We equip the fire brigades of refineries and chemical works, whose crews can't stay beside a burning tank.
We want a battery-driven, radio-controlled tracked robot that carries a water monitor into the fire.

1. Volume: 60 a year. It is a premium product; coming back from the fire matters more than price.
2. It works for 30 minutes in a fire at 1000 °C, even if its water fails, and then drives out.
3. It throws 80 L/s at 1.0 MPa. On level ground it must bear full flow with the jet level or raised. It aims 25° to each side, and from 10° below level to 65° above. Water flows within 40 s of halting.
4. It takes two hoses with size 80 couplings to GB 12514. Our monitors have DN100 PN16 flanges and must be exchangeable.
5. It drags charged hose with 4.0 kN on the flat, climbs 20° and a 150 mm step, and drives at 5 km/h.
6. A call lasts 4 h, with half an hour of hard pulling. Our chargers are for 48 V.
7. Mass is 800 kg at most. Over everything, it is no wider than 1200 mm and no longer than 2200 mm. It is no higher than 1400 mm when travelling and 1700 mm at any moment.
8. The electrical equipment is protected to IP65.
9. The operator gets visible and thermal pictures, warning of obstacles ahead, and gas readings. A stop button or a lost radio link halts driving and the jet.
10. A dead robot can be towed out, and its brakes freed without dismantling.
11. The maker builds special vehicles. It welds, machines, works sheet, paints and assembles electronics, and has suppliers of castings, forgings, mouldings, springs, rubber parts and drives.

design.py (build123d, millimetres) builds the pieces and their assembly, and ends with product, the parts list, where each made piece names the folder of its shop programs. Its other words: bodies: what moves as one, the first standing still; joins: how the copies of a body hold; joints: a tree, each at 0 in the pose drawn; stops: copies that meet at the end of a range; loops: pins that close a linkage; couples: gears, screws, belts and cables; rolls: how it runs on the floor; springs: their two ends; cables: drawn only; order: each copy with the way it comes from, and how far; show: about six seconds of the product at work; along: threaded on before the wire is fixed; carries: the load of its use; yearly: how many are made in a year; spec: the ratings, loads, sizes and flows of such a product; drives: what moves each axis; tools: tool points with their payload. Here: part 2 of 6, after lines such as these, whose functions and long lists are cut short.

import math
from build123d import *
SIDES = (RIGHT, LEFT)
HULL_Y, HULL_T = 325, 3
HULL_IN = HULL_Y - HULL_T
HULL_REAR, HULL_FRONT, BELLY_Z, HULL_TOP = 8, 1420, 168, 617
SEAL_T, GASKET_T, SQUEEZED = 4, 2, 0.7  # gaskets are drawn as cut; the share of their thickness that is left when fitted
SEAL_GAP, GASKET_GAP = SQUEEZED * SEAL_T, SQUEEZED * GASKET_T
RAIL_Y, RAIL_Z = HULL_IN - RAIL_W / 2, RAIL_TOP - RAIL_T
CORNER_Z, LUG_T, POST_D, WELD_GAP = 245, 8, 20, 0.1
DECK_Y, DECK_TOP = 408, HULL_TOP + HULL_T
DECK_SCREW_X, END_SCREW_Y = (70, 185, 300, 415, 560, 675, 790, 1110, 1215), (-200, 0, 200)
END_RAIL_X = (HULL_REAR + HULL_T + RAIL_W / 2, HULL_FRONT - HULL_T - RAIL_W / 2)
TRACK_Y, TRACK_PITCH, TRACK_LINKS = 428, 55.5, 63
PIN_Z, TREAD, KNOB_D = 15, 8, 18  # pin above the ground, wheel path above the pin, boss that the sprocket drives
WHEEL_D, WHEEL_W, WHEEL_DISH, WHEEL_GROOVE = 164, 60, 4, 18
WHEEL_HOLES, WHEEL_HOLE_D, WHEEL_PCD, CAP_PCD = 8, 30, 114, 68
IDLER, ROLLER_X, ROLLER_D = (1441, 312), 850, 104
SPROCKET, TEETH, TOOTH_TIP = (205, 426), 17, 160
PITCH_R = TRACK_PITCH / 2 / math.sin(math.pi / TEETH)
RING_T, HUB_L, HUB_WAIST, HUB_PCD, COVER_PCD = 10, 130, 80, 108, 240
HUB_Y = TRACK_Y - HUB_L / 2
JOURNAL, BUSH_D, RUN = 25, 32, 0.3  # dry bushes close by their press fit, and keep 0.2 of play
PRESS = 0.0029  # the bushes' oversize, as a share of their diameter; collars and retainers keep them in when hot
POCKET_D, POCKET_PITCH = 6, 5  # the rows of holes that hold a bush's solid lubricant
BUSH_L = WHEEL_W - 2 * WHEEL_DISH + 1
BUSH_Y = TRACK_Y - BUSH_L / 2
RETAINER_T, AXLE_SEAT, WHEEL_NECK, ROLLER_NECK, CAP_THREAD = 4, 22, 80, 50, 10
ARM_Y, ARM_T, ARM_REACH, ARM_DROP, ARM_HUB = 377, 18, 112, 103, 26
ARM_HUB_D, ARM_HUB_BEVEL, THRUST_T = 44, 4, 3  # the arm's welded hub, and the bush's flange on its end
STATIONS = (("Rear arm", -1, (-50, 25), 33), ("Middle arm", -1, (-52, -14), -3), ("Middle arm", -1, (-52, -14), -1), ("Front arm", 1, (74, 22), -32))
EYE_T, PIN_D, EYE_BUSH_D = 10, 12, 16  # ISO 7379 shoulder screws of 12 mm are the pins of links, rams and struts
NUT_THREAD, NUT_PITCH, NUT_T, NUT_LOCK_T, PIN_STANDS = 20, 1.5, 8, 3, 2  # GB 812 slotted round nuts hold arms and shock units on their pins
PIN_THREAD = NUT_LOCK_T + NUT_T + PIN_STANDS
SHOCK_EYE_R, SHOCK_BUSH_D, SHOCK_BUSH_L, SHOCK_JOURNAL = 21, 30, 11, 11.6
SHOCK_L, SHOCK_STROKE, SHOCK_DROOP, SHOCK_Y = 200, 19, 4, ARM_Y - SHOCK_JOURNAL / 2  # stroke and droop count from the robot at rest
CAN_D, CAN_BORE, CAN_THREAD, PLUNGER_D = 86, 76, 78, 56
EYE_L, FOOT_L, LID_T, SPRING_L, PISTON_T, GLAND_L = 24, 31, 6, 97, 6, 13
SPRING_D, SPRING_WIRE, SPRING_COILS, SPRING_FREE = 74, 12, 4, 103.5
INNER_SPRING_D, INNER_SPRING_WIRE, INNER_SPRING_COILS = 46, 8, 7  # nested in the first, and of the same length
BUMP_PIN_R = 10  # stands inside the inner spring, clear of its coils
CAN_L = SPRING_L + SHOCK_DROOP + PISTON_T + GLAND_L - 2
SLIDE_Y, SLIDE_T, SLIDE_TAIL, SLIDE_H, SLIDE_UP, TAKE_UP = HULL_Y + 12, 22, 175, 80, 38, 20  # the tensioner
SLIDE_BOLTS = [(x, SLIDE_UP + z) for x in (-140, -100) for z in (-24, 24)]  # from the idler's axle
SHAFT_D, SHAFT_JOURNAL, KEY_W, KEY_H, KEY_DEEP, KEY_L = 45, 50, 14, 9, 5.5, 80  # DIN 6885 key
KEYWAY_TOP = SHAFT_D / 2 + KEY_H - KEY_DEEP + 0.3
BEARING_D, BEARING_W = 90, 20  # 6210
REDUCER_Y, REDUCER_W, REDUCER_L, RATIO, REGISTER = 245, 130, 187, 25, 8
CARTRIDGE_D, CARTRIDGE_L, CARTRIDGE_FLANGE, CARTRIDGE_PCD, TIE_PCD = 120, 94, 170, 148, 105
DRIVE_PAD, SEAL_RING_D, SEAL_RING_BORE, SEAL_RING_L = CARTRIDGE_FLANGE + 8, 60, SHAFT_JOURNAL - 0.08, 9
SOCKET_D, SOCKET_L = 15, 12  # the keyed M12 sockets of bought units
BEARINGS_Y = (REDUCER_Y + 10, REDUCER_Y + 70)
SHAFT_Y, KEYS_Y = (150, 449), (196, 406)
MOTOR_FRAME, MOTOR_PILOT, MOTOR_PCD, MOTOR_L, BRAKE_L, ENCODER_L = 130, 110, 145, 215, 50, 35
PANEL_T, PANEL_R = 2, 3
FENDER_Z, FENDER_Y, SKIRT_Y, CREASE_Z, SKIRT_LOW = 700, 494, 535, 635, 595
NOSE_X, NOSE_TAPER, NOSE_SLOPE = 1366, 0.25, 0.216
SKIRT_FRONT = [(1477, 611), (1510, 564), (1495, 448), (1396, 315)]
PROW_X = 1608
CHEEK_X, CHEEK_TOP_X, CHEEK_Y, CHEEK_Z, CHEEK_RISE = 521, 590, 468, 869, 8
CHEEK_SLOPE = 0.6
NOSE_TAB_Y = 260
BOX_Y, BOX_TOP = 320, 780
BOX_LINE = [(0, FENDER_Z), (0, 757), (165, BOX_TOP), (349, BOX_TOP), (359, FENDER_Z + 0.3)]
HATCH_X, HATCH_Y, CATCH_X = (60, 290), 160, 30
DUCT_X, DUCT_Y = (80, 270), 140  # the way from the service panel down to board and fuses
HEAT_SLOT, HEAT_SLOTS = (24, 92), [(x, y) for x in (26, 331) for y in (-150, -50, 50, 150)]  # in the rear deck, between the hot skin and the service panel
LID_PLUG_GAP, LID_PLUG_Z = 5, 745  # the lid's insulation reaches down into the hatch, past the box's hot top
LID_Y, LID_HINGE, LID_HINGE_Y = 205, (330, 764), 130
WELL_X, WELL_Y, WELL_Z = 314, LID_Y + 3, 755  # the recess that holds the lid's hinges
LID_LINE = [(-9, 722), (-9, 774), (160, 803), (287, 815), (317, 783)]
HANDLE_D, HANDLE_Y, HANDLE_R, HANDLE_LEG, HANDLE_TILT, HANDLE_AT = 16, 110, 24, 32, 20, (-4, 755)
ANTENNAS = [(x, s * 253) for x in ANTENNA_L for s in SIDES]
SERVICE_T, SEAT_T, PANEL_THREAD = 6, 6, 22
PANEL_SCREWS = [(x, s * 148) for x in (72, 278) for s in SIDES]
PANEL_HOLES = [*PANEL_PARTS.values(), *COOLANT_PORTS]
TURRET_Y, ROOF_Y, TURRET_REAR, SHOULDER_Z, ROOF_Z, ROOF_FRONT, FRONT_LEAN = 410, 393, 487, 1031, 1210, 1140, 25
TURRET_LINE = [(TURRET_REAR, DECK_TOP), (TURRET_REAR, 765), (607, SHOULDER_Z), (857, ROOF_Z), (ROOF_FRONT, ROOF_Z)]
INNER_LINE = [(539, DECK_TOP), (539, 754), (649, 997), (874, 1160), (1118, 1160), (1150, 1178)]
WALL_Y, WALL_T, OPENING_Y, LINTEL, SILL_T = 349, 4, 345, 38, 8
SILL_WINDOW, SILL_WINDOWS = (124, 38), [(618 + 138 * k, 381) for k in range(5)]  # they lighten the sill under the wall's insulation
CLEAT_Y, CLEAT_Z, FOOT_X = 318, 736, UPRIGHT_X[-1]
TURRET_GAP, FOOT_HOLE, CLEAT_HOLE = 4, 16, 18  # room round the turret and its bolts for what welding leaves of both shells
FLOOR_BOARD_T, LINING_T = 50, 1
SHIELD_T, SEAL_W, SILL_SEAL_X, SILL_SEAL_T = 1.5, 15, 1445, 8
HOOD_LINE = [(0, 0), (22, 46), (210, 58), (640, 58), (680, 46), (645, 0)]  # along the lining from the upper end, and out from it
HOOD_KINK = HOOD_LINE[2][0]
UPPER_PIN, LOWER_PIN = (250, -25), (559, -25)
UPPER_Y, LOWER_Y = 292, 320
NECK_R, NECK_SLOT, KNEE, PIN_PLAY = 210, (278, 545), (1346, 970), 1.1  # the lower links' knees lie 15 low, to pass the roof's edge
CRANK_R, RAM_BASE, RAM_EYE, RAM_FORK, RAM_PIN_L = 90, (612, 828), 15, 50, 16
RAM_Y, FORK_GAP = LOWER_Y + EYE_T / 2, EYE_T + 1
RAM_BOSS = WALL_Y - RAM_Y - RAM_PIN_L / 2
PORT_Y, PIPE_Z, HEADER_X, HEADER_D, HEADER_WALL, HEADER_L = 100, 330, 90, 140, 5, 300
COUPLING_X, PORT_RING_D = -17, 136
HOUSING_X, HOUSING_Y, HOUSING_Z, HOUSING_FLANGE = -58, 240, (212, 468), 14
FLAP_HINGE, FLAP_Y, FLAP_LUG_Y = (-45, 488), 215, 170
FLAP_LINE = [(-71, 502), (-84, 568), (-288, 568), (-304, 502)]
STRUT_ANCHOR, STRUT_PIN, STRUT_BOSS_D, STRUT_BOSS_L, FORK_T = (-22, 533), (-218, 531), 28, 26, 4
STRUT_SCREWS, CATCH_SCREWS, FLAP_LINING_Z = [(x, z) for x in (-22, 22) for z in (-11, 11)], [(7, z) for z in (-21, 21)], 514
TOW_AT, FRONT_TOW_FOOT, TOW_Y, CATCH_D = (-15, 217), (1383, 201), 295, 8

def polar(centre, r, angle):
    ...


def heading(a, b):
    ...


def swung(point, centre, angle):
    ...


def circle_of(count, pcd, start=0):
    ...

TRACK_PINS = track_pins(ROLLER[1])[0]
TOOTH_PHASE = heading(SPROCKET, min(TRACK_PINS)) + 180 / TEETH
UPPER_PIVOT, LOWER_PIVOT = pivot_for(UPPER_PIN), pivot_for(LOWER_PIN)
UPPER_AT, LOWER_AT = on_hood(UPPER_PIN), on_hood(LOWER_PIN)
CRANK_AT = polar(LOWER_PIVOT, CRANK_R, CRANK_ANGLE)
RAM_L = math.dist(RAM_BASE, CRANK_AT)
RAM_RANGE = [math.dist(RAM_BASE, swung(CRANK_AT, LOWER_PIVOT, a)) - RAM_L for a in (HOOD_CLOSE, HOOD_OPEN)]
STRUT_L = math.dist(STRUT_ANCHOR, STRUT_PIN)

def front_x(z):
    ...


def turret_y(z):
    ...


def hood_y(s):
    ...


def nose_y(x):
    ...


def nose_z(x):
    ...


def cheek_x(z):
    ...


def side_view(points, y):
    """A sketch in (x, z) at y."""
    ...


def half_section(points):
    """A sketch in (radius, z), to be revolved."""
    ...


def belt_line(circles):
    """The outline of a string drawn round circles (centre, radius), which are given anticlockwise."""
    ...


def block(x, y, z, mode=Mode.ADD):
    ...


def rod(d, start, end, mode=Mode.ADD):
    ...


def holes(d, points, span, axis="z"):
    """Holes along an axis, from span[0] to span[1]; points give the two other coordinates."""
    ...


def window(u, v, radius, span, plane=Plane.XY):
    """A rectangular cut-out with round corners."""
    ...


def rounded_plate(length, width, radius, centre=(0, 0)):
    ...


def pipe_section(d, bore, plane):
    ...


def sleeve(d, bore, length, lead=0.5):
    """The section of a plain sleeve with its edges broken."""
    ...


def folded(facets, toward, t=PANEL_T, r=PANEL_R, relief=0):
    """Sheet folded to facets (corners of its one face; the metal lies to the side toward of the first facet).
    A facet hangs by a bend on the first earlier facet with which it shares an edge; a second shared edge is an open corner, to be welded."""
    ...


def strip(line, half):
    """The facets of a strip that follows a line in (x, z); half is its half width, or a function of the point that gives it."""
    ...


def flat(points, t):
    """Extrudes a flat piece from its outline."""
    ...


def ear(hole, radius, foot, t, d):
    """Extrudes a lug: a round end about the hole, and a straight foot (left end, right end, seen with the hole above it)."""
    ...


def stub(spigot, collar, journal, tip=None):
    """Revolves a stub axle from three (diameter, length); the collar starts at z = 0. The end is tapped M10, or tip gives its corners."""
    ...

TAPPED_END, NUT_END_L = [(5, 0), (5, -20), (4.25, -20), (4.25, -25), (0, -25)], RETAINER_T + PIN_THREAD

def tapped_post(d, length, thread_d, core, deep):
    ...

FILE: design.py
def make_left_cheek():
    wall, low, ridge = TURRET_Y + TURRET_GAP, FENDER_Z + 0.8, CHEEK_Z + CHEEK_RISE
    face = [(CHEEK_X, FENDER_Y, low), (cheek_x(low), FENDER_Y, low), (cheek_x(CHEEK_Z), CHEEK_Y, CHEEK_Z), (CHEEK_TOP_X, CHEEK_Y, CHEEK_Z)]
    peak = (CHEEK_X + (CHEEK_TOP_X - CHEEK_X) * (ridge - low) / (CHEEK_Z - low), wall, ridge)
    with BuildPart() as p:
        add(folded([face, [face[3], face[2], (cheek_x(ridge), wall, ridge), peak], [face[0], face[3], peak, (CHEEK_X, wall, low)]], (0, -1, 0)))
    return p.part


def make_right_cheek():
    return mirror(make_left_cheek(), Plane.XZ)


def make_cheek_front():
    up = lambda z: (z - CREASE_Z) * math.hypot(1, CHEEK_SLOPE)
    with BuildPart() as p:
        flat([(TURRET_Y + TURRET_GAP, 0), (SKIRT_Y, 0), (FENDER_Y, up(FENDER_Z)), (CHEEK_Y, up(CHEEK_Z)), (TURRET_Y + TURRET_GAP, up(CHEEK_Z + CHEEK_RISE))], PANEL_T)
    return p.part


def make_nose():
    inside = lambda x: nose_y(x) - 2.2
    (x0, z0), (x1, z1) = SKIRT_FRONT[:2]
    tab_z = DECK_TOP + PANEL_T
    fold = NOSE_X + (CREASE_Z - tab_z) / NOSE_SLOPE
    half = [(fold, NOSE_TAB_Y), (fold + 5, NOSE_TAB_Y), (fold + 5, NOSE_TAB_Y + 4), (HULL_FRONT - 3, NOSE_TAB_Y + 4), (HULL_FRONT - 3, TURRET_Y + TURRET_GAP), (NOSE_X + 1, TURRET_Y + TURRET_GAP), (NOSE_X + 1, inside(NOSE_X + 1)), (x0, inside(x0))]
    on_top = lambda x, y: (x, y, nose_z(x))
    prow = Vector(on_top(PROW_X, 0))
    top = [on_top(x, y) for x, y in half] + [prow] + [on_top(x, -y) for x, y in half[::-1]]
    tab = [top[0], top[-1], (END_RAIL_X[1] - 14, -NOSE_TAB_Y, tab_z), (END_RAIL_X[1] - 14, NOSE_TAB_Y, tab_z)]
    shoulder, low = Vector(on_top(x0, inside(x0))), Vector(x1, inside(x1), z1)
    chin = prow + (low - shoulder + (prow - shoulder) * ((low - shoulder).Y / shoulder.Y)) * 0.66
    lips = [[(v.X, s * v.Y, v.Z) for v in (shoulder, prow, chin, low)] for s in SIDES]
    with BuildPart() as p:
        add(folded([top, tab, *lips], (0, 0, -1), relief=PANEL_T))
        holes(9, [(END_RAIL_X[1], y) for y in END_SCREW_Y], (DECK_TOP, tab_z))
    return p.part


def make_tail_plate():
    half = [(SKIRT_Y - PANEL_T, SKIRT_LOW), (SKIRT_Y - PANEL_T, CREASE_Z - 0.8), (FENDER_Y - 1.6, FENDER_Z - PANEL_T)]
    with BuildPart() as p:
        flat(half + [(-y, z) for y, z in half[::-1]], PANEL_T)
    return p.part


def make_rear_deck():
    with BuildPart() as p:
        block((0, TURRET_REAR - TURRET_GAP), (-HULL_IN, HULL_IN), (0, PANEL_T))
        window(DUCT_X, (-DUCT_Y, DUCT_Y), 15, (0, PANEL_T))
        holes(16, ANTENNAS, (0, PANEL_T))
        holes(6.4, PANEL_SCREWS, (0, PANEL_T))
        extrude([rounded_plate(*HEAT_SLOT, 4, at) for at in HEAT_SLOTS], PANEL_T, mode=Mode.SUBTRACT)
    return p.part


def make_tail_lug():
    """Tail and nose lugs lift the red shell off the hull; the whole robot is towed and lashed by its shackles"""
    with BuildPart() as p:
        ear((0, 0), 19, [(20, -30), (20, 21)], LUG_T, 20)
    return p.part


NOSE_LUG = (1455, 641)


def make_nose_lug():
    with BuildPart() as p:
        ear((0, 0), 21, [(dx, nose_z(NOSE_LUG[0] + dx) - NOSE_LUG[1]) for dx in (-34, 25)], LUG_T, 21)
    return p.part


def make_box_top():
    with BuildPart() as p:
        add(folded(strip(BOX_LINE, BOX_Y - PANEL_T), (1, 0, 0)))
        window(HATCH_X, (-HATCH_Y, HATCH_Y), 10, (750, 790))
        block((WELL_X, BOX_LINE[-1][0]), (-WELL_Y, WELL_Y), (WELL_Z, BOX_TOP), Mode.SUBTRACT)
        holes(13, ANTENNAS, (770, 790))
    return p.part


def make_hinge_well():
    (x0, z0), (x1, z1) = BOX_LINE[-2:]
    front, top = x0 + (x1 - x0) * (z0 - WELL_Z) / (z0 - z1) - PANEL_T - 0.1, BOX_TOP - PANEL_T
    floor = [(WELL_X, -WELL_Y, WELL_Z), (front, -WELL_Y, WELL_Z), (front, WELL_Y, WELL_Z), (WELL_X, WELL_Y, WELL_Z)]
    back = [floor[0], floor[3], (WELL_X, WELL_Y, top), (WELL_X, -WELL_Y, top)]
    ends = [[(WELL_X, s * WELL_Y, WELL_Z), (front, s * WELL_Y, WELL_Z), (x0 - 5, s * WELL_Y, top), (WELL_X, s * WELL_Y, top)] for s in SIDES]
    with BuildPart() as p:
        add(folded([floor, back, *ends], (0, 0, -1), r=2))
    return p.part


def make_box_side():
    with BuildPart() as p:
        flat(BOX_LINE[:-1] + [(BOX_LINE[-1][0], FENDER_Z)], PANEL_T)
    return p.part


def make_antenna_seat():
    with BuildPart() as p:
        flat(rounded_plate(130, 30, 4), SEAT_T)
        holes(12, [(s * (ANTENNAS[-1][0] - ANTENNAS[0][0]) / 2, 0) for s in SIDES], (0, SEAT_T))
    return p.part


def make_box_board():
    with BuildPart() as p:
        extrude(side_view([(4, FENDER_Z), (4, 753), (165, BOX_TOP - 3), (344, BOX_TOP - 3), (353, FENDER_Z)], 0), BOX_Y - 6, both=True)
        window(HATCH_X, (-HATCH_Y, HATCH_Y), 10, (FENDER_Z, BOX_TOP))
        block((WELL_X - 4, BOX_LINE[-1][0]), (-WELL_Y - 4, WELL_Y + 4), (WELL_Z - 4, BOX_TOP), Mode.SUBTRACT)
        holes(20, ANTENNAS, (FENDER_Z, BOX_TOP))
        for s in SIDES:
            block((164, 306), (s * 232, s * 274), (BOX_TOP - 12, BOX_TOP), Mode.SUBTRACT)
    return p.part


def make_lid():
    tilt = Vector(-1, 0, math.tan(math.radians(HANDLE_TILT)))
    with BuildPart() as p:
        add(folded(strip(LID_LINE, LID_Y - PANEL_T), (1, 0, 0)))
        holes(HANDLE_D + 2, [(s * HANDLE_Y, HANDLE_AT[1] + 4 * tilt.Z) for s in SIDES], (-10, -6), "x")
    return p.part


def make_lid_side():
    with BuildPart() as p:
        flat(LID_LINE + [(165, BOX_TOP + 1.5), (-2, 758.5), (-2, LID_LINE[0][1])], PANEL_T)
    return p.part


def box_line(x, lift=0):
    """A point of the box's top, or that far above it."""
    (x0, z0), (x1, z1) = BOX_LINE[1:3]
    return x, min(z1, z0 + (z1 - z0) * (x - x0) / (x1 - x0)) + lift


def box_band(x0, x1, lift):
    return [box_line(x, lift) for x in (x0, BOX_LINE[2][0], x1)]


def make_lid_board():
    with BuildPart() as p:
        extrude(side_view(box_band(20, 306, SEAL_GAP) + [(306, 790), (284, 812.7), (160.3, 801), (20, 776.9)], 0), LID_Y - 6, both=True)
        block((0, CATCH_X + 11), (-31, 31), (BOX_LINE[1][1], LID_LINE[3][1]), Mode.SUBTRACT)
        plug_face = rounded_plate(HATCH_X[1] - HATCH_X[0] - 2 * LID_PLUG_GAP, 2 * (HATCH_Y - LID_PLUG_GAP), 10, (sum(HATCH_X) / 2, 0))
        extrude(Pos(0, 0, LID_PLUG_Z) * plug_face, BOX_TOP + SEAL_T - LID_PLUG_Z)
    return p.part


def make_lid_seal():
    with BuildPart() as p:
        extrude(side_view(box_band(42, 304, 0) + box_band(42, 304, SEAL_T)[::-1], 0), HATCH_Y + 14, both=True)
        window((54, HATCH_X[1] + 2), (-HATCH_Y - 2, HATCH_Y + 2), 10, (FENDER_Z, LID_LINE[3][1]))
    return p.part


def make_lid_catch():
    """The body of a double ball catch, on the box's top under the lid"""
    band = lambda low, high: side_view([box_line(CATCH_X + dx, lift) for dx, lift in ((-8, low), (8, low), (8, high), (-8, high))], 0)
    with BuildPart() as p:
        extrude(band(0, 12), 28, both=True)
        extrude(band(2, 12), 4.5, both=True, mode=Mode.SUBTRACT)
    return p.part


def make_lid_strike():
    """Its blade goes between the catch's balls"""
    slope = heading(*LID_LINE[1:3])
    skin = lambda x, below: (x, LID_LINE[1][1] + (x - LID_LINE[1][0]) * math.tan(math.radians(slope)) - (PANEL_T + below) / math.cos(math.radians(slope)))
    with BuildPart() as p:
        extrude(side_view([skin(CATCH_X - 9, 0), skin(CATCH_X - 9, 3), skin(CATCH_X + 9, 3), skin(CATCH_X + 9, 0)], 0), 13, both=True)
        extrude(side_view([skin(CATCH_X - 4, 2), box_line(CATCH_X - 3, 4), box_line(CATCH_X + 5, 4), skin(CATCH_X + 6, 2)], 0), 3.5, both=True)
    return p.part


def make_handle():
    with BuildPart() as p:
        with BuildLine() as path:
            FilletPolyline((0, -HANDLE_Y), (HANDLE_LEG + HANDLE_R, -HANDLE_Y), (HANDLE_LEG + HANDLE_R, HANDLE_Y), (0, HANDLE_Y), radius=HANDLE_R)
        sweep(pipe_section(HANDLE_D, 0, Plane((0, -HANDLE_Y, 0), z_dir=(1, 0, 0))), path.wire())
    return p.part


def make_antenna_sleeve():
    """18 across in holes of 16: it grips its lead and seals both decks. The slit that lets it over the lead is drawn shut"""
    length = FENDER_Z + 4 - HULL_TOP + 6
    with BuildPart() as p:
        revolve(half_section([(2, 0), (6, 0), (9, 5), (9, length), (2, length)]), Axis.Z)
    return p.part


def make_hinge_leaf():
    with BuildPart() as p:
        rod(12, (0, -24, 0), (0, -12, 0))
        rod(12, (0, 12, 0), (0, 24, 0))
        rod(6, (0, -12, 0), (0, 12, 0))
        for s in SIDES:
            block((-4, 16), (s * 12, s * 24), (WELL_Z - LID_HINGE[1], -3))
    return p.part


def make_hinge_knuckle():
    (x0, z0), (x1, z1) = [(x - LID_HINGE[0], z - LID_HINGE[1]) for x, z in LID_LINE[:-3:-1]]
    along = lambda f: (x0 + (x1 - x0) * f, z0 + (z1 - z0) * f)
    with BuildPart() as p:
        rod(12, (0, -11.8, 0), (0, 11.8, 0))
        extrude(side_view([along(0), (-5, 0), (1, 5), (along(0.5)[0] + 2.2, along(0.5)[1] + 2), along(0.5)], 0), 11.8, both=True)
        holes(6.1, [(0, 0)], (-12, 12), "y")
    return p.part


def panel_blank(t):
    flat(rounded_plate(HATCH_X[1] - HATCH_X[0] - 4, 2 * HATCH_Y - 4, 10, (sum(HATCH_X) / 2, 0)), t)
    holes(5.5, PANEL_SCREWS, (0, t))


def make_service_panel():
    with BuildPart() as p:
        panel_blank(SERVICE_T)
        holes(PANEL_THREAD + 0.5, PANEL_HOLES, (0, SERVICE_T))  # IEC 60947-5-1, 22 mm devices
    return p.part


def make_panel_gasket():
    with BuildPart() as p:
        panel_blank(GASKET_T)
        window(DUCT_X, (-DUCT_Y, DUCT_Y), 15, (0, GASKET_T))
    return p.part


def make_panel_nut():
    with BuildPart() as p:
        hexagon(27, 0, 4)
        holes(PANEL_THREAD, [(0, 0)], (0, 4))
    return p.part


# ---- Turret
def make_turret_left():
    at = lambda x, z: (x, turret_y(z), z)
    shoulder = [at(*TURRET_LINE[2]), at(front_x(SHOULDER_Z), SHOULDER_Z)]
    with BuildPart() as p:
        add(folded([[at(*TURRET_LINE[0]), at(*TURRET_LINE[1]), *shoulder, at(front_x(DECK_TOP), DECK_TOP)], [at(*TURRET_LINE[3]), at(*TURRET_LINE[4]), *shoulder[::-1]]], (0, -1, 0)))
    return p.part


def make_turret_right():
    return mirror(make_turret_left(), Plane.XZ)


def make_turret_back():
    with BuildPart() as p:
        add(folded(strip(TURRET_LINE, lambda q: turret_y(q[1]) - PANEL_T - 0.05), (1, 0, 0)))
        holes(CLEAT_HOLE, [(s * CLEAT_Y, CLEAT_Z) for s in SIDES], (TURRET_REAR, TURRET_REAR + PANEL_T), "x")
    return p.part


FRONT_L = (ROOF_Z - DECK_TOP) / math.cos(math.radians(FRONT_LEAN))
SHOULDER_S = (ROOF_Z - SHOULDER_Z) / math.cos(math.radians(FRONT_LEAN))


def arch(top, foot, shoulder, roof, t, inset=0):
    """Extrudes a frame round the turret's opening, from its half widths; x runs down the slope from the roof's edge."""
    half = [(LINTEL - inset, OPENING_Y + inset), (foot, OPENING_Y + inset), (foot, shoulder), *([(SHOULDER_S, shoulder)] if roof < shoulder else []), (top, roof)]
    flat(half + [(s, -y) for s, y in half[::-1]], t)


def make_turret_front():
    with BuildPart() as p:
        arch(2.3, FRONT_L - 1, TURRET_Y - PANEL_T - 0.05, ROOF_Y - PANEL_T - 0.05, PANEL_T)
    return p.part


def make_hood_seal():
    outer = OPENING_Y + 4 + SEAL_W
    with BuildPart() as p:
        arch(LINTEL - 4 - SEAL_W, FRONT_L - 1, outer, outer, SEAL_T, 4)
    return p.part


def make_sill_seal():
    """Lies on the nose, under the shut hood's lower edge"""
    with BuildPart() as p:
        flat(rounded_plate(SEAL_W, 2 * (TURRET_Y - 5), 3), SILL_SEAL_T)
    return p.part


def make_turret_sill():
    front = front_x(DECK_TOP + SILL_T) - 8
    with BuildPart() as p:
        flat([(INNER_LINE[0][0], WALL_Y - 6), (FOOT_X - 25, WALL_Y - 6), (FOOT_X - 25, RAIL_Y - 18), (FOOT_X + 25, RAIL_Y - 18), (FOOT_X + 25, WALL_Y - 6), (front, WALL_Y - 6), (front, TURRET_Y - PANEL_T), (INNER_LINE[0][0], TURRET_Y - PANEL_T)], SILL_T)
        holes(FOOT_HOLE, [(FOOT_X, RAIL_Y)], (0, SILL_T))
        extrude([rounded_plate(*SILL_WINDOW, 5, at) for at in SILL_WINDOWS], SILL_T, mode=Mode.SUBTRACT)
    return p.part


def inner_front(z):
    return front_x(z) - PANEL_T / math.cos(math.radians(FRONT_LEAN)), z


def make_turret_wall():
    foot = DECK_TOP + SILL_T
    with BuildPart() as p:
        flat([(INNER_LINE[0][0], foot)] + INNER_LINE[1:-1] + [inner_front(INNER_LINE[-1][1]), inner_front(foot)], WALL_T)
        holes(12, [UPPER_PIVOT, LOWER_PIVOT, RAM_BASE], (0, WALL_T))
    return p.part


def make_turret_liner():
    with BuildPart() as p:
        add(folded(strip([(INNER_LINE[0][0], DECK_TOP + SILL_T)] + INNER_LINE[1:], WALL_Y), (1, 0, 0), SHIELD_T))
    return p.part

def make_turret_board():
    outer = [(TURRET_REAR + PANEL_T, DECK_TOP), (TURRET_REAR + PANEL_T, 764), (609, SHOULDER_Z - 2), (858, ROOF_Z - 2.5), (ROOF_FRONT - 4, ROOF_Z - 2.5)]
    inner = [(x - 0.1, z + 0.1 * (z > DECK_TOP)) for x, z in INNER_LINE[:-1]] + [(1146, 1177)]
    with BuildPart() as p:
        extrude(side_view(outer + inner[::-1], 0), WALL_Y + WALL_T, both=True)
        for s in SIDES:
            block((TURRET_REAR, TURRET_REAR + 24), (s * (CLEAT_Y - 26), s * (CLEAT_Y + 26)), (DECK_TOP, CLEAT_Z + 22), Mode.SUBTRACT)
    return p.part


def make_wall_board():
    """One flat board for each side, as thick as the wall is at the roof."""
    foot = DECK_TOP + SILL_T
    with BuildPart() as p:
        flat([(TURRET_REAR + 3, foot), (TURRET_REAR + 3, 764), (610, SHOULDER_Z - 2), (859, ROOF_Z - 3), (ROOF_FRONT - 4, ROOF_Z - 3), (front_x(foot) - 6, foot)], ROOF_Y - WALL_Y - WALL_T - 3)
    return p.part


def make_wall_pad():
    """Fills the lower side wall out to its skin."""
    foot = DECK_TOP + SILL_T
    with BuildPart() as p:
        flat([(TURRET_REAR + 3, foot), (TURRET_REAR + 3, 764), (610, SHOULDER_Z - 2), (front_x(SHOULDER_Z) - 6, SHOULDER_Z - 2), (front_x(foot) - 6, foot)], TURRET_Y - ROOF_Y + 1)
    return p.part


HOOD_REST, REST_Y = (805, 1192), 321


def make_hood_rest():
    """A horn behind the roof; the links carry the open hood clear of it"""
    slope = heading(*TURRET_LINE[2:4])
    rise = lambda x: TURRET_LINE[2][1] + (HOOD_REST[0] + x - TURRET_LINE[2][0]) * math.tan(math.radians(slope)) - HOOD_REST[1]
    with BuildPart() as p:
        flat([(-20, rise(-20)), (26, rise(26)), (22, rise(22) + 7), (2, rise(2) + 7), (-6, -4), (-5, 5), (0, 10), (-4, 14), (-12, 7), (-14, -6), (-20, rise(-20) + 6)], LUG_T)
    return p.part


def boss(length):
    """Its foot spreads the pin's moment over the sheet."""
    revolve(half_section([(5, 0), (22, 0), (22, 4), (14, 4), (14, length - 0.5), (13.5, length), (5, length)]), Axis.Z)


def make_upper_boss():
    with BuildPart() as p:
        boss(WALL_Y - UPPER_Y - EYE_T - 0.1)
    return p.part


def make_lower_boss():
    with BuildPart() as p:
        boss(WALL_Y - LOWER_Y - EYE_T - 0.1)
    return p.part


def make_pin_boss():
    with BuildPart() as p:
        boss(RAM_BOSS)
    return p.part


# ---- Hood, in its own frame: x down its length, z out of its lining
def make_hood_skin():
    with BuildPart() as p:
        add(folded(strip(HOOD_LINE, lambda q: hood_y(q[0]) - PANEL_T - 0.1), (1, 0, 0)))
    return p.part


def make_hood_left_rim():
    at = lambda s, n: (s, hood_y(s), n)
    with BuildPart() as p:
        add(folded([[at(HOOD_KINK, 0), *(at(*q) for q in HOOD_LINE[2:])], [at(HOOD_KINK, 0), *(at(*q) for q in HOOD_LINE[:3])]], (0, -1, 0)))
    return p.part


def make_hood_right_rim():
    return mirror(make_hood_left_rim(), Plane.XZ)


def neck_slots(span):
    """Room for the upper links when the hood lies over the roof."""
    for s in SIDES:
        window(NECK_SLOT, sorted((s * (UPPER_Y - 4), s * (UPPER_Y + EYE_T + 4))), 3, span)


def make_hood_lining():
    half = [(s, hood_y(s) - PANEL_T - 0.1) for s in (3.3, HOOD_KINK, HOOD_LINE[-1][0] - 2.6)]
    with BuildPart() as p:
        flat(half + [(s, -y) for s, y in half[::-1]], PANEL_T)
        neck_slots((0, PANEL_T))
    return p.part


def make_hood_panel():
    with BuildPart() as p:
        flat(rounded_plate(570, 2 * OPENING_Y - 8, 10, (340, 0)), PANEL_T)
        neck_slots((0, PANEL_T))
    return p.part


def make_hood_board():
    with BuildPart() as p:
        extrude(side_view([(6, PANEL_T), (25, 43), (HOOD_KINK, 55), (638, 55), (674, 44), (642, PANEL_T)], 0), ROOF_Y - 5, both=True)
        neck_slots((0, 33))
    return p.part


def make_hood_lug():
    with BuildPart() as p:
        ear((0, 0), 15, [(24, -UPPER_PIN[1] - PANEL_T), (-24, -UPPER_PIN[1] - PANEL_T)], EYE_T, 10)
    return p.part


def make_hood_keeper():
    """Enters the opening and keeps the shut hood from being knocked sideways."""
    with BuildPart() as p:
        flat(rounded_plate(50, 18, 3), EYE_T)
    return p.part


def link_bar(path, width):
    flat(Face(path.offset_2d(width / 2)), EYE_T)


def link_eyes(points):
    for q in points:
        rod(32, (*q, 0), (*q, EYE_T))
    holes(EYE_BUSH_D, points, (0, EYE_T))


def make_upper_link():
    """A gooseneck about its pivot: it reaches round the roof's front edge and lies over the roof when the hood is open."""
    reach, way = math.dist(UPPER_PIVOT, UPPER_AT), heading(UPPER_PIVOT, UPPER_AT)
    leave, knee = way - math.degrees(math.acos(NECK_R / reach)), way - 116
    with BuildPart() as p:
        with BuildLine() as path:
            Line((0, 0), polar((0, 0), NECK_R, knee))
            CenterArc((0, 0), NECK_R, knee, leave - knee)
        link_bar(path.wire(), 20)
        flat(belt_line([(polar((0, 0), NECK_R, leave), 9.5), (polar((0, 0), reach, way), 7)]), EYE_T)
        link_eyes([(0, 0), polar((0, 0), reach, way)])
    return p.part


def make_lower_link():
    """Deepest at its pivot, where it takes the actuator's full push."""
    about = lambda q: (q[0] - LOWER_PIVOT[0], q[1] - LOWER_PIVOT[1])
    with BuildPart() as p:
        with BuildLine() as path:
            FilletPolyline((0, 0), about(KNEE), about(LOWER_AT), radius=30)
        link_bar(path.wire(), 24)
        for end in ((about(CRANK_AT), 14), (polar((0, 0), 250, heading(LOWER_PIVOT, KNEE)), 11)):
            flat(belt_line([((0, 0), 22), end]), EYE_T)
        link_eyes([(0, 0), about(LOWER_AT), about(CRANK_AT)])
    return p.part


RAM_TUBE = RAM_L + RAM_RANGE[0] - RAM_FORK - 14


def make_ram_case():
    """Along x from its rear eye; the motor hangs below the tube."""
    with BuildPart() as p:
        rod(28, (0, -RAM_EYE / 2, 0), (0, RAM_EYE / 2, 0))
        block((0, 26), (-RAM_EYE / 2, RAM_EYE / 2), (-10, 10))
        block((26, 62), (-22, 22), (-72, 22))
        rod(38, (62, 0, 0), (RAM_TUBE, 0, 0))
        rod(44, (62, 0, -48), (180, 0, -48))
        rod(SOCKET_D, (42, 0, -72), (42, 0, -72 - SOCKET_L))
        rod(20.1, (40, 0, 0), (RAM_TUBE, 0, 0), Mode.SUBTRACT)
        holes(PIN_D + 0.1, [(0, 0)], (-15, 15), "y")
    return p.part


def make_ram_rod():
    """Its fork straddles the crank; the cheek toward +y is tapped for the pin."""
    gap = FORK_GAP / 2
    with BuildPart() as p:
        extrude(Plane.XZ.offset(RAM_PIN_L - gap) * belt_line([((-RAM_FORK - 4, 0), 8), ((0, 0), 13)]), RAM_PIN_L + 12, dir=(0, 1, 0))
        block((-RAM_FORK, 13), (-gap, gap), (-13, 13), Mode.SUBTRACT)
        rod(20, (-RAM_FORK + 34 - RAM_TUBE, 0, 0), (-RAM_FORK - 4, 0, 0))
        holes(PIN_D + 0.1, [(0, 0)], (-RAM_PIN_L, 0), "y")
        holes(10, [(0, 0)], (0, gap + 12), "y")
    return p.part


# ---- Hose ports and their flap
def make_hose_housing():
    (low, high), y = HOUSING_Z, HOUSING_Y
    rim = [(-y, low), (y, low), (y, high), (-y, high)]
    with BuildPart() as p:
        add(folded([[(HOUSING_X, *q) for q in rim]] + [[(HOUSING_X, *a), (HOUSING_X, *b), (HULL_REAR, *b), (HULL_REAR, *a)] for a, b in zip(rim, rim[1:] + rim[:1])], (1, 0, 0)))
        port_holes((HOUSING_X, HOUSING_X + PANEL_T))
        holes(6.4, [(CATCH_AT[0] + x, CATCH_AT[1] + z) for x, z in CATCH_SCREWS], (-y, y), "y")
    return p.part


def make_housing_flange():
    (low, high), y = HOUSING_Z, HOUSING_Y
    with BuildPart() as p:
        flat(rounded_plate(2 * (y + HOUSING_FLANGE), high - low + 2 * HOUSING_FLANGE, 5, (0, (low + high) / 2)), PANEL_T)
        block((-y, y), (low, high), (0, PANEL_T), Mode.SUBTRACT)
    return p.part


def port_holes(span):
    holes(PORT_RING_D + 4, [(s * PORT_Y, PIPE_Z) for s in SIDES], span, "x")


def make_port_plate():
    with BuildPart() as p:
        extrude(Plane.YZ * rounded_plate(400, 205, 25, (0, PIPE_Z + 13)), PANEL_T)
        port_holes((0, PANEL_T))
        window((-32, 32), (250, 292), 10, (0, PANEL_T), Plane.YZ)
        for s in SIDES:
            window(sorted((s * 168, s * 220)), (400, 470), 15, (0, PANEL_T), Plane.YZ)
    return p.part


def make_housing_board():
    with BuildPart() as p:
        block((HOUSING_X + PANEL_T, HULL_REAR), (6 - HOUSING_Y, HOUSING_Y - 6), (HOUSING_Z[0] + 6, HOUSING_Z[1] - 6))
        port_holes((HOUSING_X, HULL_REAR))
    return p.part


def make_flap():
    with BuildPart() as p:
        add(folded(strip(FLAP_LINE, FLAP_Y - PANEL_T), (-1, 0, 0)))
    return p.part


def make_flap_side():
    with BuildPart() as p:
        flat(FLAP_LINE, PANEL_T)
        holes(6.4, [(STRUT_PIN[0] + x, STRUT_PIN[1] + z) for x, z in STRUT_SCREWS], (0, PANEL_T))
    return p.part


def make_flap_board():
    low = FLAP_LINING_Z + LINING_T
    with BuildPart() as p:
        extrude(side_view([(-78, low), (-88, 566), (-284, 566), (-297, low)], 0), FLAP_Y - 7, both=True)
    return p.part


def make_flap_lining():
    """Keeps spray and hose couplings off the flap's board"""
    with BuildPart() as p:
        block((-298.5, -76), (PANEL_T - FLAP_Y, FLAP_Y - PANEL_T), (0, LINING_T))
    return p.part


def make_strut_plate():
    with BuildPart() as p:
        flat(rounded_plate(58, 36, 3), HULL_T)
        holes(5.5, STRUT_SCREWS, (0, HULL_T))
    return p.part


def make_strut_boss():
    with BuildPart() as p:
        tapped_post(STRUT_BOSS_D, STRUT_BOSS_L, 10, 8.5, 16)
    return p.part


def make_flap_arm():
    (x0, z0), (x1, z1) = [(x - FLAP_HINGE[0], z - FLAP_HINGE[1]) for x, z in FLAP_LINE[:2]]
    with BuildPart() as p:
        ear((0, 0), 14, [(x0 + (x1 - x0) * f, z0 + (z1 - z0) * f) for f in (0.75, 0.2)], EYE_T, EYE_BUSH_D)
    return p.part


def make_flap_lug():
    with BuildPart() as p:
        ear((0, 0), 14, [(-7, HOUSING_Z[1] - FLAP_HINGE[1]), (44, HOUSING_Z[1] - FLAP_HINGE[1])], EYE_T, 10)
    return p.part


def make_strut_lug():
    with BuildPart() as p:
        ear((0, 0), 13, [(HULL_REAR - STRUT_ANCHOR[0], -40), (HULL_REAR - STRUT_ANCHOR[0], 2)], EYE_T, 10)
    return p.part


def make_flap_fork():
    """Straddles the catch stud, and stops on it when the flap is shut."""
    with BuildPart() as p:
        flat([(9, 0), (9, -44), (5, -44), (5, -30), (-5, -30), (-5, -44), (-9, -44), (-9, 0)], FORK_T)
        rod(STRUT_BOSS_D, (0, 0, 0), (0, 0, FORK_T))
        holes(10.2, [(0, 0)], (0, FORK_T))
    return p.part


CATCH_AT = swung((STRUT_PIN[0], STRUT_PIN[1] - 30 - CATCH_D / 2), FLAP_HINGE, 90)


def make_catch_plate():
    with BuildPart() as p:
        flat(rounded_plate(21, 60, 2, (6.5, 0)), HULL_T)
        holes(5.5, CATCH_SCREWS, (0, HULL_T))
    return p.part


def make_catch_stud():
    return ring(CATCH_D, 0, CATCH_D)


def strut_eye():
    rod(24, (0, -EYE_T / 2, 0), (0, EYE_T / 2, 0))


def make_strut_tube():
    with BuildPart() as p:
        strut_eye()
        rod(9, (8, 0, 0), (18, 0, 0))
        rod(21, (18, 0, 0), (STRUT_L - 48, 0, 0))
        rod(17.1, (26, 0, 0), (STRUT_L, 0, 0), Mode.SUBTRACT)
        holes(PIN_D + 0.1, [(0, 0)], (-6, 6), "y")
    return p.part


def make_strut_rod():
    with BuildPart() as p:
        strut_eye()
        rod(9, (-20, 0, 0), (-8, 0, 0))
        rod(17, (26 - STRUT_L, 0, 0), (-20, 0, 0))
        holes(PIN_D + 0.1, [(0, 0)], (-6, 6), "y")
    return p.part


def make_shackle():
    with BuildPart() as p:
        with BuildLine(Plane.YZ) as bow:
            Line((-12, 0), (-12, -14))
            TangentArc((-12, -14), (-16, -26), tangent=(0, -1))
            TangentArc((-16, -26), (16, -26), tangent=(-0.6, -0.8))
            TangentArc((16, -26), (12, -14), tangent=(-0.6, 0.8))
            Line((12, -14), (12, 0))
        sweep(pipe_section(11, 0, Plane((0, -12, 0), z_dir=(0, 0, -1))), bow.wire())
        for s in SIDES:
            rod(25, (0, s * 5.5, 0), (0, s * 18.5, 0))
        holes(12, [(0, 0)], (0, 19), "y")
        holes(12.5, [(0, 0)], (-19, 0), "y")
    return p.part


def make_shackle_pin():
    with BuildPart() as p:
        rod(12, (0, 0, -37), (0, 0, 0))
        rod(18, (0, 0, 0), (0, 0, 6))
    return p.part


# ---- Running gear
def make_track():
    """A steel track as its foundry sells it: investment-cast links with window horns, pins and pads."""
    with BuildPart() as link:
        block((0, TRACK_PITCH), (-52, 52), (-1, TREAD))
        rod(2 * TREAD, (TRACK_PITCH, -52, 0), (TRACK_PITCH, 52, 0))
        rod(2 * TREAD, (0, -52, 0), (0, 52, 0))
        for y0, y1, x in ((-53, -33.7, TRACK_PITCH), (-34.3, -11.7, 0), (-12.3, 12.3, TRACK_PITCH), (11.7, 34.3, 0), (33.7, 53, TRACK_PITCH)):
            block((x - 9.5, x + 9.5), (y0, y1), (-10, 10), Mode.SUBTRACT)
        holes(10.3, [(TRACK_PITCH, 0)], (-52, 52), "y")
        rod(10, (0, -52, 0), (0, 52, 0))
        for s in SIDES:
            rod(KNOB_D, (0, s * 52, 0), (0, s * 70, 0))
        middle = TRACK_PITCH / 2
        extrude(side_view([(middle - 18, TREAD), (middle + 18, TREAD), (middle + 13, 31), (middle - 13, 31)], 0), 6, both=True)
        extrude(side_view([(middle - 12, 13), (middle + 12, 13), (middle + 9.5, 26), (middle - 9.5, 26)], 0), 6, both=True, mode=Mode.SUBTRACT)
        extrude(side_view([(middle - 18, -1), (middle + 18, -1), (middle + 15, -PIN_Z), (middle - 15, -PIN_Z)], 0), 52, both=True)
    return Compound([Pos(a[0], 0, a[1]) * Rot(0, -heading(a, b), 0) * link.solid() for a, b in zip(TRACK_PINS, TRACK_PINS[1:] + TRACK_PINS[:1])])


def twin_disc(d, groove_d):
    """Revolves a wheel of two discs that straddle the track's horns; z = 0 is its middle."""
    r, w, g, dish = d / 2, WHEEL_W / 2, WHEEL_GROOVE / 2, WHEEL_W / 2 - WHEEL_DISH
    half = [(BUSH_D / 2, dish - 0.5), (BUSH_D / 2 + 0.5, dish), (r - 9, dish), (r - 6, w), (r - 1.5, w), (r, w - 1.5), (r, g), (groove_d / 2, g)]
    revolve(half_section(half + [(q, -z) for q, z in half[::-1]]), Axis.Z)


def make_road_wheel():
    with BuildPart() as p:
        twin_disc(WHEEL_D, WHEEL_NECK)
        holes(WHEEL_HOLE_D, circle_of(WHEEL_HOLES, WHEEL_PCD), (-WHEEL_W, WHEEL_W))
        holes(4, circle_of(WHEEL_HOLES, CAP_PCD, 180 / WHEEL_HOLES), (WHEEL_W / 2 - WHEEL_DISH - CAP_THREAD, WHEEL_W))
        holes(3.3, circle_of(WHEEL_HOLES, CAP_PCD, 180 / WHEEL_HOLES), (WHEEL_W / 2 - WHEEL_DISH - CAP_THREAD - 3, WHEEL_W))
    return p.part


def make_return_roller():
    with BuildPart() as p:
        twin_disc(ROLLER_D, ROLLER_NECK)
    return p.part


def oversize(d):
    return round(d * (1 + PRESS), 2)


def lubricant_pockets(middle, rows, count=4):
    """Staggered rows of holes through a bush's wall. The plugs of graphite-bearing solid lubricant that fill them aren't drawn"""
    seats = [Plane((0, 0, middle + POCKET_PITCH * (row - (rows - 1) / 2)), z_dir=(*q, 0)) for row in range(rows) for q in circle_of(count, 2, 22.5 + 180 / count * row)]
    add([Solid.make_cylinder(POCKET_D / 2, BUSH_D, seat.offset(JOURNAL / 2 - 2)) for seat in seats], mode=Mode.SUBTRACT)


def make_wheel_bush():
    with BuildPart() as p:
        revolve(sleeve(oversize(BUSH_D), JOURNAL, BUSH_L), Axis.Z)
        lubricant_pockets(BUSH_L / 2, 9)
    return p.part


CAP_T, CAP_R, CAP_SCALLOP, SCALLOP_PCD = 3, 39.5, 24, 84


def make_hub_cap():
    with BuildPart() as p:
        flat(pipe_section(2 * CAP_R, 0, Plane.XY), CAP_T)
        holes(CAP_SCALLOP, circle_of(WHEEL_HOLES, SCALLOP_PCD), (0, CAP_T))
        revolve(half_section([(0, 0), (27, 0), (27, 9), (23, 9), (23, 14), (18, 19), (0, 19)]), Axis.Z)
        revolve(half_section([(0, 0), (20, 0), (20, 11), (17.5, 13.5), (17.5, 14), (0, 14)]), Axis.Z, mode=Mode.SUBTRACT)
        holes(4.5, circle_of(WHEEL_HOLES, CAP_PCD, 180 / WHEEL_HOLES), (0, CAP_T))
    return p.part


def make_retainer():
    with BuildPart() as p:
        flat(pipe_section(36, 10.5, Plane.XY), RETAINER_T)
    return p.part


def make_arm_retainer():
    with BuildPart() as p:
        flat(pipe_section(40, NUT_THREAD + 0.5, Plane.XY), RETAINER_T)
    return p.part


def make_wheel_axle():
    with BuildPart() as p:
        stub((AXLE_SEAT, ARM_T - 2), (36, BUSH_Y - ARM_Y - ARM_T - 0.3), (JOURNAL - RUN, BUSH_L + 0.6))
    return p.part


def make_idler_axle():
    with BuildPart() as p:
        stub((AXLE_SEAT, SLIDE_T - 3), (36, BUSH_Y - SLIDE_Y - SLIDE_T - 0.3), (JOURNAL - RUN, BUSH_L + 0.6))
    return p.part


ARM_RECESS = 2


def arm_bosses(station):
    """Pivot, axle and shock lug, anticlockwise, each with its radius."""
    _, lead, lug, _ = STATIONS[station]
    return [((0, 0), 25), ((lead * ARM_REACH, -ARM_DROP), 24), (lug, 20)][::lead]


def arm_field(station):
    """The sunken field between the bosses and the rim."""
    bosses = arm_bosses(station)
    field = belt_line([(at, r - 6) for at, r in bosses]).cut(*(pipe_section(2 * r, 0, Plane((*at, 0))) for at, r in bosses))
    field = field.faces().sort_by(SortBy.AREA)[-1]
    return Face(field.outer_wire().offset_2d(-4.2).offset_2d(4.2))


def swing_arm(station):
    _, lead, lug, _ = STATIONS[station]
    flat(belt_line(arm_bosses(station)), ARM_T)
    for z in (0, ARM_T - ARM_RECESS):
        extrude(Pos(0, 0, z) * arm_field(station), ARM_RECESS, dir=(0, 0, 1), mode=Mode.SUBTRACT)
    holes(BUSH_D, [(0, 0)], (0, ARM_T))
    holes(AXLE_SEAT + 0.25, [(lead * ARM_REACH, -ARM_DROP)], (0, ARM_T))
    holes(NUT_THREAD, [lug], (0, ARM_T))


def make_rear_arm():
    with BuildPart() as p:
        swing_arm(0)
    return p.part


def make_middle_arm():
    with BuildPart() as p:
        swing_arm(1)
    return p.part


def make_front_arm():
    with BuildPart() as p:
        swing_arm(3)
    return p.part


def make_arm_hub():
    """Takes the wheel's moment from the arm to the bush's inner end. It is TIG-welded all round in its bevel, then bored in line with the arm; z = 0 is the arm's inner face."""
    r, b, start = ARM_HUB_D / 2, BUSH_D / 2, THRUST_T - ARM_HUB
    with BuildPart() as p:
        revolve(half_section([(b, start), (r - 0.5, start), (r, start + 0.5), (r, -ARM_HUB_BEVEL), (r - ARM_HUB_BEVEL, 0), (b, 0)]), Axis.Z)
    return p.part


def make_arm_bush():
    r, b, rim, seat, end = oversize(BUSH_D) / 2, JOURNAL / 2, ARM_HUB_D / 2, THRUST_T - ARM_HUB, ARM_T + 0.5
    with BuildPart() as p:
        revolve(half_section([(b + 0.5, -ARM_HUB), (rim - 0.5, -ARM_HUB), (rim, 0.5 - ARM_HUB), (rim, seat), (r, seat), (r, end - 0.5), (r - 0.5, end), (b + 0.5, end), (b, end - 0.5), (b, 0.5 - ARM_HUB)]), Axis.Z)
        lubricant_pockets((seat + end) / 2, 7)
    return p.part


def make_link_bush():
    with BuildPart() as p:
        revolve(sleeve(oversize(EYE_BUSH_D), PIN_D + 0.15, EYE_T, 0.4), Axis.Z)
    return p.part


def make_eye_bush():
    with BuildPart() as p:
        revolve(sleeve(oversize(SHOCK_BUSH_D), JOURNAL, SHOCK_BUSH_L), Axis.Z)
        lubricant_pockets(SHOCK_BUSH_L / 2, 1, 8)
    return p.part


def make_lug_pin():
    """Pressed through the arm, whose bore takes its moment; z = 0 is the arm's inner face. The tapped end takes a puller."""
    head, journal, seat, r, end = -SHOCK_JOURNAL, (JOURNAL - RUN) / 2, NUT_THREAD / 2 + 0.02, NUT_THREAD / 2, ARM_T + PIN_THREAD
    with BuildPart() as p:
        revolve(half_section([(0, head - RETAINER_T), (17.5, head - RETAINER_T), (18, head - RETAINER_T + 0.5), (18, head), (journal, head), (journal, -0.5), (journal - 0.5, 0), (seat, 0), (seat, ARM_T - 3), (r, ARM_T - 2),
                              (r, end - 1), (r - 1, end), *((q, end + z) for q, z in TAPPED_END)]), Axis.Z)
    return p.part


# The shock unit's round pieces stand along z, which points from the upper eye to the lower one; the eyes lie flat, with their feet toward +x.
def make_shock_eye():
    with BuildPart() as p:
        ear((0, 0), SHOCK_EYE_R, [(EYE_L, -19), (EYE_L, 19)], EYE_T, SHOCK_BUSH_D)
    return p.part


def make_plunger_eye():
    with BuildPart() as p:
        ear((0, 0), SHOCK_EYE_R, [(FOOT_L, -16), (FOOT_L, 16)], EYE_T, SHOCK_BUSH_D)
    return p.part


GUIDE_R = INNER_SPRING_D / 2 - INNER_SPRING_WIRE - 0.5


def make_shock_lid():
    """Its spigot guides the inner spring, and is the bump stop."""
    r = CAN_D / 2
    with BuildPart() as p:
        revolve(half_section([(0, 0), (r - 2, 0), (r, 2), (r, 4), (CAN_BORE / 2 - 0.1, 4), (CAN_BORE / 2 - 0.1, LID_T), (GUIDE_R, LID_T), (GUIDE_R, LID_T + 14), (GUIDE_R - 1, LID_T + 15), (0, LID_T + 15)]), Axis.Z)
    return p.part


def make_shock_can():
    length, r = CAN_L + 2, CAN_D / 2
    with BuildPart() as p:
        revolve(half_section([(CAN_BORE / 2, 0), (r, 0), (r, length - 1), (r - 1, length), (CAN_THREAD / 2, length), (CAN_THREAD / 2, length - 12), (CAN_BORE / 2, length - 12)]), Axis.Z)
    return p.part


def make_shock_gland():
    """Screws into the can, guides the plunger and is the rebound stop."""
    b, r = PLUNGER_D / 2 + 0.1, CAN_THREAD / 2
    with BuildPart() as p:
        revolve(half_section([(b, 0), (r - 1.5, 0), (r - 1.5, 1), (r, 2.5), (r, GLAND_L - 0.5), (r - 0.5, GLAND_L), (b + 0.5, GLAND_L), (b, GLAND_L - 0.5)]), Axis.Z)
        holes(4, circle_of(2, 66), (GLAND_L - 5, GLAND_L))
    return p.part


PISTON_AT = EYE_L + LID_T + SPRING_L


def make_plunger():
    r, end, tip = PLUNGER_D / 2, SHOCK_L - FOOT_L - PISTON_AT, 15 + SHOCK_STROKE - SPRING_L
    piston = CAN_BORE / 2 - 0.2
    with BuildPart() as p:
        revolve(half_section([(0, tip), (BUMP_PIN_R - 1, tip), (BUMP_PIN_R, tip + 1), (BUMP_PIN_R, -16), (GUIDE_R, -10), (GUIDE_R, 0), (piston - 0.5, 0), (piston, 0.5), (piston, PISTON_T), (r, PISTON_T), (r, end - 6), (r - 10, end), (0, end)]), Axis.Z)
    return p.part


def make_shock_spring():
    """Right-handed, with ground ends; the can's bore guides it. Drawn as the space that its coils fill"""
    with BuildPart() as p:
        flat(pipe_section(SPRING_D, SPRING_D - 2 * SPRING_WIRE, Plane.XY), SPRING_L)
    return p.part


def make_shock_inner_spring():
    """Left-handed, so that its coils can't catch in the outer spring's. Drawn as the space that its coils fill"""
    with BuildPart() as p:
        flat(pipe_section(INNER_SPRING_D, INNER_SPRING_D - 2 * INNER_SPRING_WIRE, Plane.XY), SPRING_L)
    return p.part


SLOT_X = (SLIDE_BOLTS[0][0] - TAKE_UP + 0.5, SLIDE_BOLTS[-1][0] + TAKE_UP - 0.5)
SLOT_W = 11


def slide_outline():
    low, high = SLIDE_UP - SLIDE_H / 2 + 8, SLIDE_UP + SLIDE_H / 2 - 8
    return belt_line([((8 - SLIDE_TAIL, low), 8), ((0, 0), 22), ((-40, high), 8), ((8 - SLIDE_TAIL, high), 8)])


def slide_slots():
    return [belt_line([((x, z), SLOT_W / 2) for x in SLOT_X]) for _, z in SLIDE_BOLTS[:2]]


def make_idler_slide():
    """Its bolts and jack screw lie above the axle, behind the skirt."""
    with BuildPart() as p:
        flat(slide_outline(), SLIDE_T)
        extrude(slide_slots(), SLIDE_T, dir=(0, 0, 1), mode=Mode.SUBTRACT)
        holes(AXLE_SEAT + 0.25, [(0, 0)], (0, SLIDE_T))
    return p.part


def make_sprocket_ring():
    """Hardened to 45 HRC."""
    root, pitch = PITCH_R - KNOB_D / 2, 360 / TEETH
    with BuildPart() as p:
        with BuildSketch():
            Circle(root)
            with PolarLocations(0, TEETH, TOOTH_PHASE):
                add(belt_line([((root - 4, -18), 0), ((TOOTH_TIP - 9.5, 0), 9.5), ((root - 4, 18), 0)]))
            fillet([v for v in vertices() if abs(math.hypot(v.X, v.Y) - root) < 0.01 and abs((heading((0, 0), (v.X, v.Y)) - TOOTH_PHASE + pitch / 2) % pitch - pitch / 2) < 7.5], 12)
        extrude(amount=RING_T)
        holes(HUB_WAIST + 0.4, [(0, 0)], (0, RING_T))
        holes(44, circle_of(6, 186, 30), (0, RING_T))
        holes(11, circle_of(6, HUB_PCD), (0, RING_T))
        holes(5, circle_of(6, COVER_PCD, 12), (0, RING_T))
    return p.part


HUB_FLANGE = 16


def make_sprocket_hub():
    half = [(SHAFT_D / 2, 0.5), (SHAFT_D / 2 + 0.5, 0), (HUB_WAIST / 2 - 0.5, 0), (HUB_WAIST / 2, 0.5), (HUB_WAIST / 2, RING_T), (65, RING_T), (65, RING_T + HUB_FLANGE), (HUB_WAIST / 2, RING_T + HUB_FLANGE)]
    with BuildPart() as p:
        revolve(half_section(half + [(r, HUB_L - z) for r, z in half[::-1]]), Axis.Z)
        holes(10, circle_of(6, HUB_PCD), (0, HUB_L))
        block((0, KEYWAY_TOP), (-KEY_W / 2, KEY_W / 2), (0, HUB_L), Mode.SUBTRACT)
    return p.part


def make_hub_plate():
    with BuildPart() as p:
        flat(pipe_section(72, 17.5, Plane.XY), LUG_T)
    return p.part


COVER_T, COVER_R, COVER_H, COVER_DISH, COVER_BEND = 2, 127, 26, (96, 110), 5


def cover_line():
    """The inside of the hub cover, from the axis to the rim."""
    with BuildLine(Plane.XZ) as line:
        FilletPolyline((0, COVER_H), (COVER_DISH[0], COVER_H), (COVER_DISH[1], 0), (COVER_R, 0), radius=COVER_BEND)
    return line.wire()


def make_hub_cover():
    wall = cover_line().offset_2d(COVER_T, side=Side.LEFT)
    with BuildPart() as p:
        revolve(Face(wall), Axis.Z)
        holes(5.5, circle_of(6, COVER_PCD, 12), (0, COVER_T))
    return p.part


# ---- Track drive, along z, which points outboard
def make_drive_shaft():
    """z is the distance from the robot's middle."""
    seat, journal, (start, end) = SHAFT_D / 2 - 0.01, SHAFT_JOURNAL / 2 + 0.005, SHAFT_Y
    collar = (BEARINGS_Y[0] + BEARING_W, BEARINGS_Y[1])
    with BuildPart() as p:
        revolve(half_section([(0, start), (seat - 1, start), (seat, start + 1), (seat, REDUCER_Y - 2), (journal - 1, REDUCER_Y - 2), (journal, REDUCER_Y + 1), (journal, collar[0]), (29, collar[0]), (29, collar[1]), (journal, collar[1]),
                              (journal, HUB_Y - 0.5), (journal - 0.5, HUB_Y), (seat, HUB_Y), (seat, end - 1), (seat - 1, end), (8, end), (8, end - 33), (7, end - 33), (7, end - 40), (0, end - 40)]), Axis.Z)
        for y in KEYS_Y:
            extrude(Plane.YZ.offset(SHAFT_D / 2 - KEY_DEEP) * key_outline(y), KEY_H, dir=(1, 0, 0), mode=Mode.SUBTRACT)
    return p.part


def key_outline(at):
    return belt_line([((0, at + k * (KEY_L - KEY_W) / 2), KEY_W / 2) for k in (-1, 1)])


def make_key():
    with BuildPart() as p:
        extrude(Plane.YZ.offset(SHAFT_D / 2 - KEY_DEEP) * key_outline(0), KEY_H, dir=(1, 0, 0))
    return p.part

def make_cartridge():
    r, b, flange = CARTRIDGE_D / 2, BEARING_D / 2, CARTRIDGE_L - 10
    with BuildPart() as p:
        revolve(half_section([(36, 0), (r - 1, 0), (r, 1), (r, flange), (CARTRIDGE_FLANGE / 2, flange), (CARTRIDGE_FLANGE / 2, CARTRIDGE_L - 1), (CARTRIDGE_FLANGE / 2 - 1, CARTRIDGE_L), (b + 1, CARTRIDGE_L), (b, CARTRIDGE_L - 1), (b, 10), (36, 10)]), Axis.Z)
        holes(11, circle_of(6, CARTRIDGE_PCD), (flange, CARTRIDGE_L))
        holes(9, circle_of(6, TIE_PCD, 30), (0, CARTRIDGE_L))
    return p.part


def make_cartridge_spacer():
    with BuildPart() as p:
        flat(pipe_section(CARTRIDGE_FLANGE, CARTRIDGE_D + 1, Plane.XY), REDUCER_Y + CARTRIDGE_L - 10 - HULL_Y)
        holes(11, circle_of(6, CARTRIDGE_PCD), (0, 4))
    return p.part


def make_gland_cover():
    r = BEARING_D / 2 - 0.05
    with BuildPart() as p:
        revolve(half_section([(39, -3.8), (r - 0.5, -3.8), (r, -3.3), (r, 0), (CARTRIDGE_D / 2, 0), (CARTRIDGE_D / 2, 5.5), (CARTRIDGE_D / 2 - 0.5, 6), (25.5, 6), (25.5, 4), (31, 4), (31, -2), (39, -2)]), Axis.Z)
        holes(9, circle_of(6, TIE_PCD, 30), (0, 6))
    return p.part


def ring(d, bore, length):
    with BuildPart() as p:
        flat(pipe_section(d, bore, Plane.XY), length)
    return p.part


def make_packing():
    """8 wide in a space of 6."""
    return ring(64, SHAFT_JOURNAL - 2, 6)


def make_lip_seal():
    return ring(72, SEAL_RING_D, 8)


def make_seal_ring(allowance=0):
    """The lip seal's hard track, so wide that the shaft's key passes the lip untouched."""
    with BuildPart() as p:
        revolve(sleeve(SEAL_RING_D + allowance, SEAL_RING_BORE - allowance, SEAL_RING_L, 0.8 + allowance / 2), Axis.Z)
    return p.part


def make_shaft_jacket():
    return ring(BEARING_D - 0.2, 66, BEARINGS_Y[1] - BEARINGS_Y[0] - BEARING_W)


def make_bearing_inner():
    with BuildPart() as p:
        revolve(half_section([(25, 0), (31.5, 0), (31.5, 4), (35, 4), (35, 16), (31.5, 16), (31.5, BEARING_W), (25, BEARING_W)]), Axis.Z)
    return p.part


def make_bearing_outer():
    with BuildPart() as p:
        revolve(half_section([(38.5, 0), (45, 0), (45, BEARING_W), (38.5, BEARING_W), (38.5, 18), (32, 18), (32, 16.05), (35.05, 16.05), (35.05, 3.95), (32, 3.95), (32, 2), (38.5, 2)]), Axis.Z)
    return p.part


MOTOR_AXIS = -REDUCER_W / 2
MOTOR_HOLES = [(y, MOTOR_AXIS + z) for y, z in circle_of(4, MOTOR_PCD, 45)]


def motor_flange(x0, x1):
    extrude(Plane.YZ.offset(x0) * rounded_plate(MOTOR_FRAME, MOTOR_FRAME, 10, (0, MOTOR_AXIS)), x1 - x0, dir=(1, 0, 0))


def on_motor(d, x0, x1, mode=Mode.ADD):
    rod(d, (x0, 0, MOTOR_AXIS), (x1, 0, MOTOR_AXIS), mode)
